**Hand-over after visit: contract test laboratory, gas chromatography**

The lab runs carrier gas from bottles to its chromatographs. Traces of air and damp shorten column life and raise the baseline. They want an inline trap that takes oxygen and moisture out between regulator and instrument, and is exchanged whole when spent. Two distributors want the same. Plan on 3,000 a year.

**What it must do**
- Clean helium, argon, nitrogen, hydrogen and methane, at up to 2.5 l/min.
- Hold at least 400 mg of oxygen and 1.5 g of water before exchange.
- Deliver gas below 5 ppb oxygen and 20 ppb water, with no particles over 50 microns.
- Work at 17.2 bar and up to 100 °C, and not burst below 60 bar.
- Keep its full capacity through a year on the shelf. The fitter opens it with ordinary spanners and must be able to close it again.

**What it must fit**
- 1/4 inch (6.35 mm) tube at both ends, by standard two-ferrule connections with 7/16-20 UNF nuts, pulled up 1 1/4 turns past finger tight. Undoing a tube nut must not loosen anything else.
- The spring clips already on the panels: two per trap, for 32 mm diameter, each 15 mm wide, 130 mm between centres.
- A space 320 mm long, shipping closures included. At most 350 g, as the clips are light.
- Gas, flow direction and batch must be readable with the trap in its clips.

**Price:** middle of the market. It is bought again and again, but purity sells it.

**Our means:** machining, presswork, spinning from flat sheet, tube bending, TIG welding, cleaning and leak testing in house. Outside we have casting, forging, cold extrusion, plastic and rubber moulding, printing, anodising and plating, and the usual stockists of fittings, seals, filters and adsorbents.

The designer's answer:

### How much bed, and in what order

Two fills do the work. Reduced copper on alumina binds oxygen at room temperature, and 13X molecular sieve takes up water. I plan on 10.7 mg of oxygen per gram of copper fill and 6% water by weight on the sieve. At the brief's limits that is 37 g (45 cc) and 25 g (38 cc), so 83 cc at least. I take 100 cc, half of each: 42 g and 33 g, for an estimated 450 mg of oxygen and 2 g of water.

The copper goes upstream. In hydrogen service it can form water, which the sieve behind it has to catch: 450 mg from 400 mg of oxygen. With the brief's 1.5 g that makes 1.95 g, too close to the estimated 2 g to count as met. A test in hydrogen must show whether the split has to shift towards sieve.

Two separate traps in series would let each fill be changed alone. Even with only 83 cc between them, in the same diameter, they would take about 370 mm as shipped, against the 320 mm allowed. One vessel with two layers it is.

### A vessel for 32 mm clips

The clips settle the outside at 31.75 mm. With a 2.5 mm wall the bore is 26.75 mm, or 5.6 cm². The bed then runs 179 mm, into a dome at each end, in a body 228 mm long. The barrel is straight for 85 mm either side of the middle, and the clips sit between 57.5 and 72.5 mm.

Pressure hardly loads this wall. At 60 bar the hoop stress is 6 MPa × 29.25 / (2 × 2.5) = 35 MPa. The thickness is there for the joint in the middle.

Aluminium 6061-T6 suits all five gases. Stainless steel at the same wall would make the body alone about 400 g. A 1 mm stainless wall could hold the pressure, but it buys corrosion resistance that these gases don't need.

### One seam, far from the threads

A single tube spun down at both ends would have no seam, but our spinners work only from flat sheet. A plain tube with two welded caps needs two seams, each about 15 mm from a threaded neck that relies on its T6 hardness. Turning each half from bar would start with 245 g of metal for a part of about 68 g.

So the body is two deep cups, cold extruded from annealed slugs with one set of dies, then solution treated, aged and machined. Each has a domed end and an 18 mm neck. One rim gets a 29 mm socket 1.5 mm deep, the other a spigot with 0.05 mm play. The spigot centres the halves and backs the weld. Bevels of 0.8 mm form the vee, and the TIG weld goes right through, with argon inside. The necks are about 100 mm away from the heat. The seam is dressed flush and lies under the label.

### Necks that fill the trap and stay tight

The tube ports are separate fittings, because the bed has to go in somewhere: without them the necks are open to 9.9 mm, enough to pour beads and feed in wool.

A taper thread would need sealant in a ppb gas path, and it has no definite stop. I use the standard O-ring port, SAE J1926 size 4, with a 7/16-20 thread and a baked FKM ring. The fitting's 15 mm shoulder seats metal to metal on the neck, tightened with 20 N m. With a friction factor of 0.2 that gives 20 / (0.2 × 0.0111) = 9 kN:

- Neck face, between the 12.45 mm gland mouth and the 15 mm shoulder: 9,000 / 55 = 164 MPa, below the yield of T6, at least 240 MPa.
- Fitting's undercut, 9.25 mm outside and 4.8 mm inside: 9,000 / 49 = 183 MPa in tension, about 220 MPa with the twist of tightening. The brass bar must be bought half hard, with its yield certified above that.

At 60 bar the gas pushes on the fitting with only 730 N. I expect the neck to come loose at about 16 N m and a tube nut at 8 to 10 N m. The fitting also has its own 17.46 mm hexagon for a second spanner.

A white PTFE ring, 1.59 mm thick, lies round the shoulder and covers the rest of the bare neck face. It carries neither pressure nor torque.

### Keeping the beads in place

Each fitting has a bought 316L frit, 6.35 × 3.2 mm and 40 micron, pressed into a 6.30 mm pocket against a shoulder. If the inlet frit were blocked at 17.2 bar, the gas would push it towards the bed with 54 N. I estimate the press fit at 250 N or more.

A wad of binder-free glass wool fills the room between the bed and each fitting. About 8 cc of wool is packed into 3 cc, so it should follow the bed as it settles and keep a bypass from opening when the trap lies flat; that is to be tested.

The passage through the fitting is 4.8 mm. Even counted at atmospheric pressure, 2.5 l/min moves through it at only 2.3 m/s.

### Closed for a year, opened in a minute

Plastic caps let air and damp through. A plug that seals on the ferrule's 20 degree seat could mark it. My brass plug has a 35 degree cone that beds only on the broken edge of the port's mouth. As tan 35° is 0.70, well above dry friction, it doesn't wedge. The trap's own tube nut holds it, and a stem standing 5.5 mm out of the nut lets the fitter pull it. The same plug closes the trap again, but a nut that has been pulled up stays on its tube, so the fitter then needs a spare. Two more nuts are therefore packed with the loose ferrules; they add 18 g to the pack, but none of it hangs in the clips.

With ferrules in, the nut starts 4.2 mm from the hexagon. Pulling up takes 1.6 mm and leaves 2.6 mm.

### What is made and what is bought

Fittings are turned from hexagon bar, plugs from rod and PTFE rings from tube. All suit CNC lathes at 6,000 a year. The label is metallised polyester film, cut on a steel-rule die. Its print has four lines, in 3 mm letters at 4 mm steps: an arrow marked FLOW, the five gases, the batch, and NEVER CONNECT AIR: GETS HOT. This block is 15 mm high and is printed three times round the 100 mm label, so that the middle of one always lies within about 60 degrees of the front. Nuts, ferrules, O-rings, frits, wool and both fills are bought, the brass parts oil-free. The body, fittings and plugs are degreased and dried.

### Order of assembly

1. Weld the halves, dress the seam, proof test at 26 bar, anodise with the necks plugged, wash and dry.
2. Put frit, PTFE ring and O-ring on each fitting. Screw in the outlet fitting.
3. Stand the body on its outlet. Tamp in a wad, pour sieve, then copper oxide, shake tight, and pack the second wad.
4. Screw in the inlet fitting.
5. Reduce and dry the bed in flowing 10% hydrogen at 150 °C, then cool under helium.
6. Retighten the fittings, leak test, and fit plugs and nuts under purge.
7. Wrap the label on, since its adhesive should not see the bake. Add the four loose ferrules and the two spare nuts.

### Check against the brief

| Target | Verdict |
|---|---|
| 400 mg oxygen, 1.5 g water | To be tested; estimated 450 mg and 2 g |
| Below 5 ppb oxygen, 20 ppb water | To be tested |
| No particles over 50 microns | To be tested; 40 micron frits |
| 2.5 l/min | To be tested for pressure drop |
| 17.2 bar, 60 bar burst | To be tested; 35 MPa in the barrel at 60 bar |
| 100 °C | To be tested for leaks and label adhesion. Water capacity not shown: hot sieve holds much less, so the bed must be worked out again from its data at 100 °C |
| A year on the shelf, reclosable | Shelf life and the seal on reclosing to be tested. Ordinary spanners met: 9/16 inch on the nut, 11/16 inch on the fitting. Nuts for reclosing met: of four, two stay on the tubes and two are left for the plugs |
| Tube connection, 1 1/4 turns | Sizes and nut travel met, 2.6 mm to spare; grip and seal to be tested |
| Tube nut loosens nothing else | To be tested; 16 against 10 N m |
| Clips | Place met, with 12 mm of bare barrel either side of each clip; grip on 31.75 mm to be tested |
| 320 mm | Met: 228 + 2 × 31.3 = 290.6 mm over the plugs |
| 350 g | Met: about 310 g, of which body 136, fills 75, brass 90 |
| Readable in its clips | To be tested; the label lies between them, printed in 3 mm letters |
| Middle price | Not costed |

Weak spots, the first three still open:

- The outlet O-ring lies after the bed, so whatever permeates it reaches the instrument. I have yet to work that out at the lab's lowest flow; if it is too much, the outlet needs a metal seal.
- Nothing shows when the bed is spent. The lab must be asked whether it wants an indicator.
- Feed gas must stay below about 0.1% oxygen, as air heats the copper. An air line connected by mistake could make the trap hot enough to burn a hand, so the label carries a warning against air. That doesn't remove the danger: the wall's peak temperature must be worked out before release, and a guard or flow restrictor added if it can burn. The model shows the label without its print.
- Brass and copper rule out ammonia and acetylene.
- The weld's root depends on good argon cover, so every body is proof tested.

design.py (build123d, millimetres) builds the pieces and their assembly, and ends with product, the parts list, where each made piece names the folder of its shop programs. Its other words: bodies: what moves as one, the first standing still; joins: how the copies of a body hold; joints: a tree, each at 0 in the pose drawn; after: joints that move first; holds_by: the pair that keeps a setting, or hand, or load; flexible: thin and springy; stops: copies that meet at the end of a range; order: each copy with the way it comes from, and how far; show: about six seconds of the product at work; stands: false if it is held, hung or bolted down; comes_out: pulls right out; beside: lies by the product; in_place: wound, tied or threaded where it sits; yearly: how many are made in a year; spec: the ratings, loads, sizes and flows of such a product; fills: oil, gas, sand, potting or vacuum in a vessel, not drawn.

FILE: design.py
"""Inline oxygen and moisture trap, 100 cc, with 1/4 inch two-ferrule tube ends, plugged as it is shipped."""
from math import acos, cos, degrees, radians, sin, tan

from build123d import *


# Body: z = 0 at the weld in its middle
BODY_D, BODY_L = 31.75, 228
NECK_D, NECK_L = 18, 14
SHOULDER_R, BLEND_R = 14, 6
WALL, DOME_Z = 2.5, 84  # the bed's room ends in a dome
LAP_D, LAP_L, LAP_PLAY = 29, 1.5, 0.05  # spigot that centres the halves and backs the weld, which melts it in
WELD_BEVEL = 0.8
WAD_Z = 89.5  # the 100 cc bed ends here, on a wad of glass wool
EDGE = 0.2  # edge break
SHOULDER_ANGLE = degrees(acos(1 - (BODY_D - NECK_D) / 2 / (SHOULDER_R + BLEND_R)))
END_Z, RIM_Z, BED_R = BODY_L / 2, -LAP_L / 2, BODY_D / 2 - WALL
NECK_Z = END_Z - NECK_L
SHOULDER_Z = NECK_Z - (SHOULDER_R + BLEND_R) * sin(radians(SHOULDER_ANGLE))

LABEL_L, LABEL_T, ADHESIVE = 90, 0.1, 0.02
LABEL_WRAP, LABEL_SEAM = 358, 60
LABEL_R = BODY_D / 2 + ADHESIVE

THREAD, PITCH, THREAD_LEAD_IN = 11.11, 1.27, 0.9  # 7/16-20 UNF, in the necks and in the nuts

# Neck joint: O-ring port and stud to SAE J1926, size 4, with an AS568-904 ring
GLAND_D, GLAND_L, GLAND_ANGLE = 12.45, 2.4, 12
NECK_THREAD_L, NECK_CORE = 14, 9.9
STUD_L, UNDERCUT_D, UNDERCUT_L = 11, 9.25, 2.2
ORING_BORE, ORING_CORD = 8.92, 1.83
STEP_D, STEP_L = 15, 1.5  # the fitting's shoulder, tightened metal to metal on the neck's face with 20 N m
GLAND_FOOT_D = GLAND_D - 2 * GLAND_L * tan(radians(GLAND_ANGLE))
SEAL_T = 1.59  # the white 1/16 inch ring round that shoulder covers the neck's bare face; it holds no pressure and no torque
SEAL_BORE = STEP_D + 0.1

# Fitting: z = 0 on the collar's face
COLLAR_L = 3
HEX_AF, HEX_L, HEX_BEVEL = 17.46, 6.5, 30  # 11/16 inch hexagon
PASSAGE_D = 4.8
# Port of a standard 1/4 inch two-ferrule tube fitting
PORT_L = 10
RELIEF_D, RELIEF_L = 9.4, 2
SOCKET_D, SOCKET_L = 6.5, 7.9  # takes 6.35 tube up to its ASTM A269 limit of 6.48
SEAT_D, SEAT_ANGLE = 8.4, 20
LAND_D, LAND_ANGLE = 8.6, 35  # the seat's broken edge, on which the plug seals; too steep to wedge
SEAT_SLOPE, LAND_SLOPE = tan(radians(SEAT_ANGLE)), tan(radians(LAND_ANGLE))
SEAT_L = (SEAT_D - SOCKET_D) / 2 / SEAT_SLOPE
LAND_L = (LAND_D - SEAT_D) / 2 / (LAND_SLOPE - SEAT_SLOPE)
SHANK_L = STEP_L + STUD_L
UNDERCUT_Z = -STEP_L - UNDERCUT_L
HEX_TOP = COLLAR_L + HEX_L
PORT_Z = HEX_TOP + PORT_L

FRIT_D, FRIT_T, POCKET_D = 6.35, 3.2, 6.3  # 1/4 x 1/8 inch disc, pressed in

# Nut: z = 0 at its mouth
NUT_AF, NUT_L, NUT_HEX_L = 14.29, 12.7, 10  # 9/16 inch hexagon
CROWN_D, CROWN_BEVEL = 13, 0.6
NUT_DEPTH, NUT_CORE, NUT_THREAD_L = 10.5, 9.8, 8.6

# Plug: z = 0 where its cone crosses the mouth of the port
STEM_D, STEM_L, STEM_BEVEL = 4.8, 5.5, 0.5
PLUG_TIP_Z = -2.2
PLUG_HEAD_D, PLUG_HEAD_Z, PILOT_D = 9.3, 2.6, 6.3
PLUG_TIP_D = LAND_D + 2 * PLUG_TIP_Z * LAND_SLOPE
PILOT_Z = PLUG_HEAD_Z + NUT_L - NUT_DEPTH

# Ferrules for 1/4 inch tube: z = 0 on their rear faces
FERRULE_D, FERRULE_NOSE_D = 9.3, 7
FRONT_L, FRONT_RIM, FRONT_CONE_D = 4.8, 1, 8.7
CAM_D, CAM_L = 7.9, 0.7  # rear cone that closes the back ferrule on the tube
BACK_L, BACK_RIM, BACK_NOSE_D = 2.3, 1.2, 7.6

# Places
AXIS_Z = LABEL_R + LABEL_T
HEX_TURN = 42
ROW_X, ROW_Y, ROW_STEP = -22, -34.5, 13  # the loose ferrules, with a spare nut at each end
MOUTH = STEP_L + PORT_Z  # from the neck's face
NUT_AT = MOUTH + PLUG_HEAD_Z - NUT_DEPTH

# Turned outlines, as (diameter, z)
GLAND = [(GLAND_D, END_Z), (GLAND_FOOT_D, END_Z - GLAND_L), (NECK_CORE, END_Z - GLAND_L - (GLAND_FOOT_D - NECK_CORE) / 2)]
STUD = [(THREAD - 2 * THREAD_LEAD_IN, -SHANK_L), (THREAD, THREAD_LEAD_IN - SHANK_L)]
UNDERCUT = [(THREAD, UNDERCUT_Z - (THREAD - UNDERCUT_D) / 2), (UNDERCUT_D, UNDERCUT_Z), (UNDERCUT_D, -STEP_L)]
STEP = [(STEP_D, -STEP_L), (STEP_D, 0), (HEX_AF - EDGE, 0)]
NOSE = [(THREAD - 2 * THREAD_LEAD_IN, PORT_Z), (THREAD, PORT_Z - THREAD_LEAD_IN)]
RELIEF = [(THREAD, HEX_TOP + RELIEF_L), (RELIEF_D, HEX_TOP + RELIEF_L), (RELIEF_D, HEX_TOP)]
SOCKET = [(LAND_D, PORT_Z), (LAND_D - 2 * LAND_L * LAND_SLOPE, PORT_Z - LAND_L), (SOCKET_D, PORT_Z - SEAT_L),
          (SOCKET_D, PORT_Z - SOCKET_L), (PASSAGE_D, PORT_Z - SOCKET_L)]
POCKET = [(POCKET_D + 2 * EDGE, -SHANK_L), (POCKET_D, EDGE - SHANK_L), (POCKET_D, FRIT_T - SHANK_L), (PASSAGE_D, FRIT_T - SHANK_L)]
CROWN = [(CROWN_D - 2 * CROWN_BEVEL, NUT_L), (CROWN_D, NUT_L - CROWN_BEVEL), (CROWN_D, NUT_HEX_L)]
PLUG_HEAD = [(PLUG_TIP_D, PLUG_TIP_Z), (PLUG_HEAD_D, (PLUG_HEAD_D - LAND_D) / 2 / LAND_SLOPE), (PLUG_HEAD_D, PLUG_HEAD_Z)]
PLUG_STEM = [(STEM_D - 2 * STEM_BEVEL, PILOT_Z + STEM_L), (STEM_D, PILOT_Z + STEM_L - STEM_BEVEL), (STEM_D, PILOT_Z),
             (PILOT_D, PILOT_Z), (PILOT_D, PLUG_HEAD_Z)]
FRONT_OUTSIDE = [(FERRULE_NOSE_D, FRONT_L), (FRONT_CONE_D, FRONT_RIM + 2 * EDGE), (FERRULE_D, FRONT_RIM), (FERRULE_D, 0)]
FRONT_CAM = [(CAM_D, 0), (SOCKET_D, CAM_L)]
BACK_OUTSIDE = [(FERRULE_NOSE_D, BACK_L), (BACK_NOSE_D, BACK_RIM), (FERRULE_D, BACK_RIM), (FERRULE_D, 0)]


def turned(outline, mode=Mode.ADD):
    """Revolves an outline of (diameter, z) about the axis, in the part that is being built."""
    with BuildSketch(Plane.XZ) as section:
        Polygon(*[(d / 2, z) for d, z in outline], (0, outline[-1][1]), (0, outline[0][1]), align=None)
    revolve(section.sketch, Axis.Z, mode=mode)


def hex_bevel(af, z, way):
    """The bevel of a hexagon's corners, from its end face at z to just past the corners."""
    inner, outer = af - EDGE, af / cos(radians(30)) + EDGE
    return [(inner, z), (outer, z + way * (outer - inner) / 2 * tan(radians(HEX_BEVEL)))]


def half_shell():
    with BuildPart() as shell:
        with BuildSketch(Plane.XZ):
            with BuildLine():
                barrel = Polyline((BED_R, DOME_Z), (BED_R, RIM_Z), (BODY_D / 2, RIM_Z), (BODY_D / 2, SHOULDER_Z))
                neck = Polyline((NECK_D / 2, NECK_Z), (NECK_D / 2, END_Z), (0, END_Z), (0, DOME_Z + BED_R))
                shoulder = JernArc(barrel @ 1, (0, 1), SHOULDER_R, SHOULDER_ANGLE)
                TangentArc(shoulder @ 1, neck @ 0, tangent=shoulder % 1)
                CenterArc((0, DOME_Z), BED_R, 0, 90)
            make_face()
        revolve(axis=Axis.Z)
        chamfer(shell.edges().sort_by(Axis.Z)[-1], EDGE)
        with Locations((0, 0, END_Z)):
            CounterBoreHole(NECK_CORE / 2, THREAD / 2, NECK_THREAD_L)
        turned(GLAND, Mode.SUBTRACT)
    return shell.part


def make_body_half():
    with BuildPart() as half:
        add(half_shell())
        with BuildSketch(Plane.XY.offset(RIM_Z)):
            Circle(LAP_D / 2)
        extrude(amount=LAP_L, mode=Mode.SUBTRACT)
        chamfer(half.edges().filter_by(GeomType.CIRCLE).group_by(SortBy.RADIUS)[-1].sort_by(Axis.Z)[0], WELD_BEVEL)
        chamfer(half.edges().group_by(Axis.Z)[0].sort_by(SortBy.RADIUS)[0], EDGE)
    return half.part


def make_spigot_half():
    with BuildPart() as half:
        add(half_shell())
        with BuildSketch(Plane.XY.offset(RIM_Z)):
            Circle(BODY_D / 2)
            Circle((LAP_D - LAP_PLAY) / 2, mode=Mode.SUBTRACT)
        extrude(amount=LAP_L, mode=Mode.SUBTRACT)
        chamfer(half.edges().filter_by(GeomType.CIRCLE).group_by(SortBy.RADIUS)[-1].sort_by(Axis.Z)[0], WELD_BEVEL)
        chamfer(half.edges().group_by(Axis.Z)[0].sort_by(SortBy.RADIUS)[-1], EDGE)
    return half.part


def make_wool_wad():
    with BuildPart() as wad:
        with Locations((0, 0, DOME_Z)):
            Sphere(BED_R)
        split(bisect_by=Plane.XY.offset(WAD_Z))
        with BuildSketch(Plane.XY.offset(WAD_Z)):
            Circle(THREAD / 2)
        extrude(amount=END_Z - STUD_L - WAD_Z)
    return wad.part


def make_label():
    with BuildPart() as label:
        with BuildSketch(Plane.XZ):
            with Locations((LABEL_R + LABEL_T / 2, 0)):
                Rectangle(LABEL_T, LABEL_L)
        revolve(axis=Axis.Z, revolution_arc=LABEL_WRAP)
    return label.part


def make_seal_ring():
    with BuildPart() as ring:
        with BuildSketch():
            Circle(NECK_D / 2)
        extrude(amount=SEAL_T)
        Hole(SEAL_BORE / 2)
    return ring.part


def make_o_ring():
    with BuildPart() as ring:
        Torus((ORING_BORE + ORING_CORD) / 2, ORING_CORD / 2)
    return ring.part


def make_fitting():
    with BuildPart() as fitting:
        with BuildSketch(Plane.XY.offset(-SHANK_L)):
            RegularPolygon(HEX_AF / 2, 6, major_radius=False)
        extrude(amount=SHANK_L + PORT_Z)
        turned(STUD + UNDERCUT + STEP + hex_bevel(HEX_AF, COLLAR_L, 1)
               + (NOSE + RELIEF + hex_bevel(HEX_AF, HEX_TOP, -1))[::-1], Mode.INTERSECT)
        turned(POCKET + SOCKET[::-1], Mode.SUBTRACT)
    return fitting.part


def make_frit():
    with BuildPart() as frit:
        with BuildSketch():
            Circle(FRIT_D / 2)
        extrude(amount=FRIT_T)
    return frit.part


def make_nut():
    with BuildPart() as nut:
        with BuildSketch():
            RegularPolygon(NUT_AF / 2, 6, major_radius=False)
        extrude(amount=NUT_L)
        turned(hex_bevel(NUT_AF, 0, 1) + (CROWN + hex_bevel(NUT_AF, NUT_HEX_L, -1))[::-1], Mode.INTERSECT)
        with Locations(-Plane.XY):
            CounterBoreHole(SOCKET_D / 2, NUT_CORE / 2, NUT_DEPTH)
            Hole(THREAD / 2, NUT_THREAD_L)
    return nut.part


def make_plug():
    with BuildPart() as plug:
        turned(PLUG_HEAD + PLUG_STEM[::-1])
    return plug.part


def make_front_ferrule():
    with BuildPart() as ferrule:
        turned(FRONT_OUTSIDE)
        Hole(SOCKET_D / 2)
        turned(FRONT_CAM, Mode.SUBTRACT)
    return ferrule.part


def make_back_ferrule():
    with BuildPart() as ferrule:
        turned(BACK_OUTSIDE)
        Hole(SOCKET_D / 2)
    return ferrule.part


def thread(male, start, end):
    return {"male": male, "d": THREAD, "pitch": PITCH, "from": [0, 0, start], "to": [0, 0, end]}


if __name__ == "__main__":
    inlet, outlet = (Pos(0, 0, AXIS_Z) * Rot(0, 90 * way, 0) for way in (-1, 1))
    necks = [Pos(way * END_Z, 0, AXIS_Z) * Rot(-HEX_TURN, 90 * way, 0) for way in (-1, 1)]
    row = [Pos(ROW_X + k * ROW_STEP, ROW_Y, 0) for k in range(4)]
    spares = [Pos(ROW_X + k * ROW_STEP, ROW_Y, 0) for k in (-1.5, 4.5)]
    assembly = Compound(children=[
        inlet * make_body_half(),  # Body half-1
        outlet * make_spigot_half(),  # Spigot half-1
        *[side * make_wool_wad() for side in (inlet, outlet)],  # Wool wad
        outlet * Rot(0, 0, LABEL_SEAM) * make_label(),  # Label-1
        *[neck * Pos(0, 0, (STEP_L - SEAL_T) / 2) * make_seal_ring() for neck in necks],  # Seal ring
        *[neck * Pos(0, 0, -ORING_CORD / 2) * make_o_ring() for neck in necks],  # O-ring
        *[neck * Pos(0, 0, STEP_L) * make_fitting() for neck in necks],  # Fitting
        *[neck * Pos(0, 0, -STUD_L) * make_frit() for neck in necks],  # Frit
        *[neck * Pos(0, 0, MOUTH) * make_plug() for neck in necks],  # Plug
        *[place * make_nut() for place in [neck * Pos(0, 0, NUT_AT) for neck in necks] + spares],  # Nut
        *[place * make_front_ferrule() for place in row[:2]],  # Front ferrule
        *[place * make_back_ferrule() for place in row[2:]],  # Back ferrule
    ])

ENDS = [(1, "inlet", -1), (2, "outlet", 1)]  # copy, name, way along x
HALVES = ["Body half-1", "Spigot half-1"]
NUT_OFF = 16 * 360
PLUG_OUT = 6
BAR = 17.2  # 250 psi

product = {
    "name": "Inline oxygen and moisture gas trap",
    "yearly": 3000,
    "pieces": {
        **{half: {"folder": folder, "material": "aluminium 6061-T6", "finish": "#0a62b4 anodised aluminium",
                  "threads": [thread(False, END_Z - GLAND_L, END_Z - NECK_THREAD_L)]}
           for half, folder in (("Body half", "body_half"), ("Spigot half", "spigot_half"))},
        "Label": {"folder": "label", "material": "PET", "finish": "#cfccd8 plastic", "flexible": True},  # metallised, self-adhesive film
        "Seal ring": {"folder": "seal_ring", "material": "PTFE", "finish": "white plastic"},
        "Fitting": {"folder": "fitting", "material": "brass C360", "finish": "brass",
                    "threads": [thread(True, -SHANK_L, UNDERCUT_Z), thread(True, PORT_Z, HEX_TOP + RELIEF_L)]},
        "Plug": {"folder": "plug", "material": "brass C360", "finish": "brass"},
        "Nut": {"bought": "nut for 1/4 inch two-ferrule tube fitting, 7/16-20 UNF, brass, oil-free", "material": "brass C360",
                "finish": "brass", "grams": 9, "threads": [thread(False, 0, NUT_THREAD_L)]},
        "Front ferrule": {"bought": "front ferrule for 1/4 inch tube, brass, oil-free", "material": "brass C360", "finish": "brass", "grams": 0.8},
        "Back ferrule": {"bought": "back ferrule for 1/4 inch tube, brass, oil-free", "material": "brass C360", "finish": "brass", "grams": 0.4},
        "O-ring": {"bought": f"ORING {ORING_BORE}x{ORING_CORD}", "material": "rubber FKM", "finish": "black rubber"},  # baked out
        "Frit": {"bought": f"porous sintered filter disc 316L, 40 micron, {FRIT_D} x {FRIT_T}, sized to h7", "material": "stainless steel 316L",
                 "finish": "stainless steel", "grams": 0.5},
        "Wool wad": {"bought": "porous glass wool filter wad, binder-free", "material": "felt",
                     "finish": "white felt", "grams": 0.5},  # 8 cc of wool packed into 3, so that it springs after the bed as it settles
    },
    "bodies": {"trap": ["Body half-1"],
               **{f"{end} nut": [f"Nut-{k}"] for k, end, way in ENDS},
               **{f"{end} plug": [f"Plug-{k}"] for k, end, way in ENDS}},
    "joins": [[*HALVES, "weld"],  # orbital TIG with 4043 filler, right through, with argon inside
              *[["Label-1", half, "glue"] for half in HALVES],
              *[[f"Wool wad-{k}", half, "press"] for k, half in enumerate(HALVES, 1)],  # stuffed tight in the neck; the bed bears on it
              *[[f"Frit-{k}", f"Fitting-{k}", "press"] for k, end, way in ENDS]],
    # With tube and ferrules in place of the plug, a nut is finger tight 2.1 further out, and is pulled up by 1.6
    "joints": [
        *[{"name": f"{end} nut", "type": "screw", "on": "trap", "moves": f"{end} nut", "at": [way * (END_Z + MOUTH), 0, AXIS_Z],
           "axis": [way, 0, 0], "pitch": PITCH, "range": [0, NUT_OFF], "comes_out": True,
           "holds_by": [f"Nut-{k}", f"Plug-{k}"]} for k, end, way in ENDS],
        *[{"name": f"{end} plug", "type": "slide", "on": "trap", "moves": f"{end} plug", "at": [way * (END_Z + MOUTH), 0, AXIS_Z],
           "axis": [way, 0, 0], "range": [0, PLUG_OUT], "comes_out": True, "after": {f"{end} nut": NUT_OFF}} for k, end, way in ENDS],
    ],
    "stops": [*[{"joint": f"{end} nut", "at": 0, "between": [f"Nut-{k}", f"Plug-{k}"]} for k, end, way in ENDS],
              *[{"joint": f"{end} plug", "at": 0, "between": [f"Plug-{k}", f"Fitting-{k}"]} for k, end, way in ENDS]],
    "order": [
        *[{"group": end, "steps": [{"put": [f"Fitting-{k}"]},
                                   *[{"put": [f"{piece}-{k}"], "from": [-way, 0, 0], "travel": 15}
                                     for piece in ("Frit", "Seal ring", "O-ring")]]} for k, end, way in ENDS],
        {"put": ["Body half-1"]},
        # Once welded, the body is dressed, proof tested at 26 bar, anodised with its necks plugged, washed and dried
        {"put": ["Spigot half-1"], "from": [1, 0, 0], "travel": 10},
        {"put": ["@outlet"], "from": [1, 0, 0], "travel": 25},
        {"put": ["Wool wad-2"], "in_place": "packed"},  # loose wool, fed through the inlet neck and tamped down with a rod
        {"put": ["Wool wad-1"], "in_place": "packed"},  # once sieve and copper oxide are poured in and shaken tight
        {"put": ["@inlet"], "from": [-1, 0, 0], "travel": 25},
        # The bed is reduced and dried in flowing 10% hydrogen at 150 C and cooled under helium;
        # the fittings are retightened, weld and necks leak tested, and the ends plugged under that purge
        *[{"put": [f"{piece}-{k}"], "from": [way, 0, 0], "travel": 25} for k, end, way in ENDS[::-1] for piece in ("Plug", "Nut")],
        {"put": ["Label-1"], "in_place": "wound"},
        {"put": ["Front ferrule-1", "Front ferrule-2", "Back ferrule-1", "Back ferrule-2", "Nut-3", "Nut-4"], "from": [0, 0, 1], "travel": 10},
    ],
    "fills": [{"in": "Body half-1", "of": "sand", "litres": 0.05},
              {"in": "Spigot half-1", "of": "sand", "litres": 0.05},
              *[{"in": half, "of": "helium", "litres": 0.02} for half in HALVES]],  # between the beads, as shipped
    "stands": False,  # in use it hangs in the gas line
    "beside": ["Front ferrule-1", "Front ferrule-2", "Back ferrule-1", "Back ferrule-2", "Nut-3", "Nut-4"],
    "show": [step for k, end, way in ENDS for step in ({"move": {f"{end} nut": NUT_OFF}, "seconds": 2.2},
                                                       {"move": {f"{end} plug": PLUG_OUT}, "seconds": 0.8})],
    "spec": {
        "bar": BAR, "range_c": [0, 100], "size": [290, None, 32], "grams": 328,  # with the spare nuts; 310 hang in the clips
        "wetted": HALVES + [f"{piece}-{k}" for piece in ("Fitting", "Frit", "Wool wad", "O-ring", "Plug", "Front ferrule") for k in (1, 2)],
        "meets": ["He", "Ar", "N2", "H2", "CH4"],
        "mates": [[f"Fitting-{k}", "7/16-20 two-ferrule fitting", [way * (END_Z + MOUTH), 0, AXIS_Z], [way, 0, 0]]
                  for k, end, way in ENDS],
        "loads": [{"in": half, "bar": BAR} for half in HALVES],
        "flows": [{"of": "helium", "bar": BAR, "bore": PASSAGE_D,  # from tube stop to tube stop; as shipped, the plugs shut both ends
                   "in": [-END_Z - MOUTH + SOCKET_L, 0, AXIS_Z], "out": [END_Z + MOUTH - SOCKET_L, 0, AXIS_Z]}],
    },
}
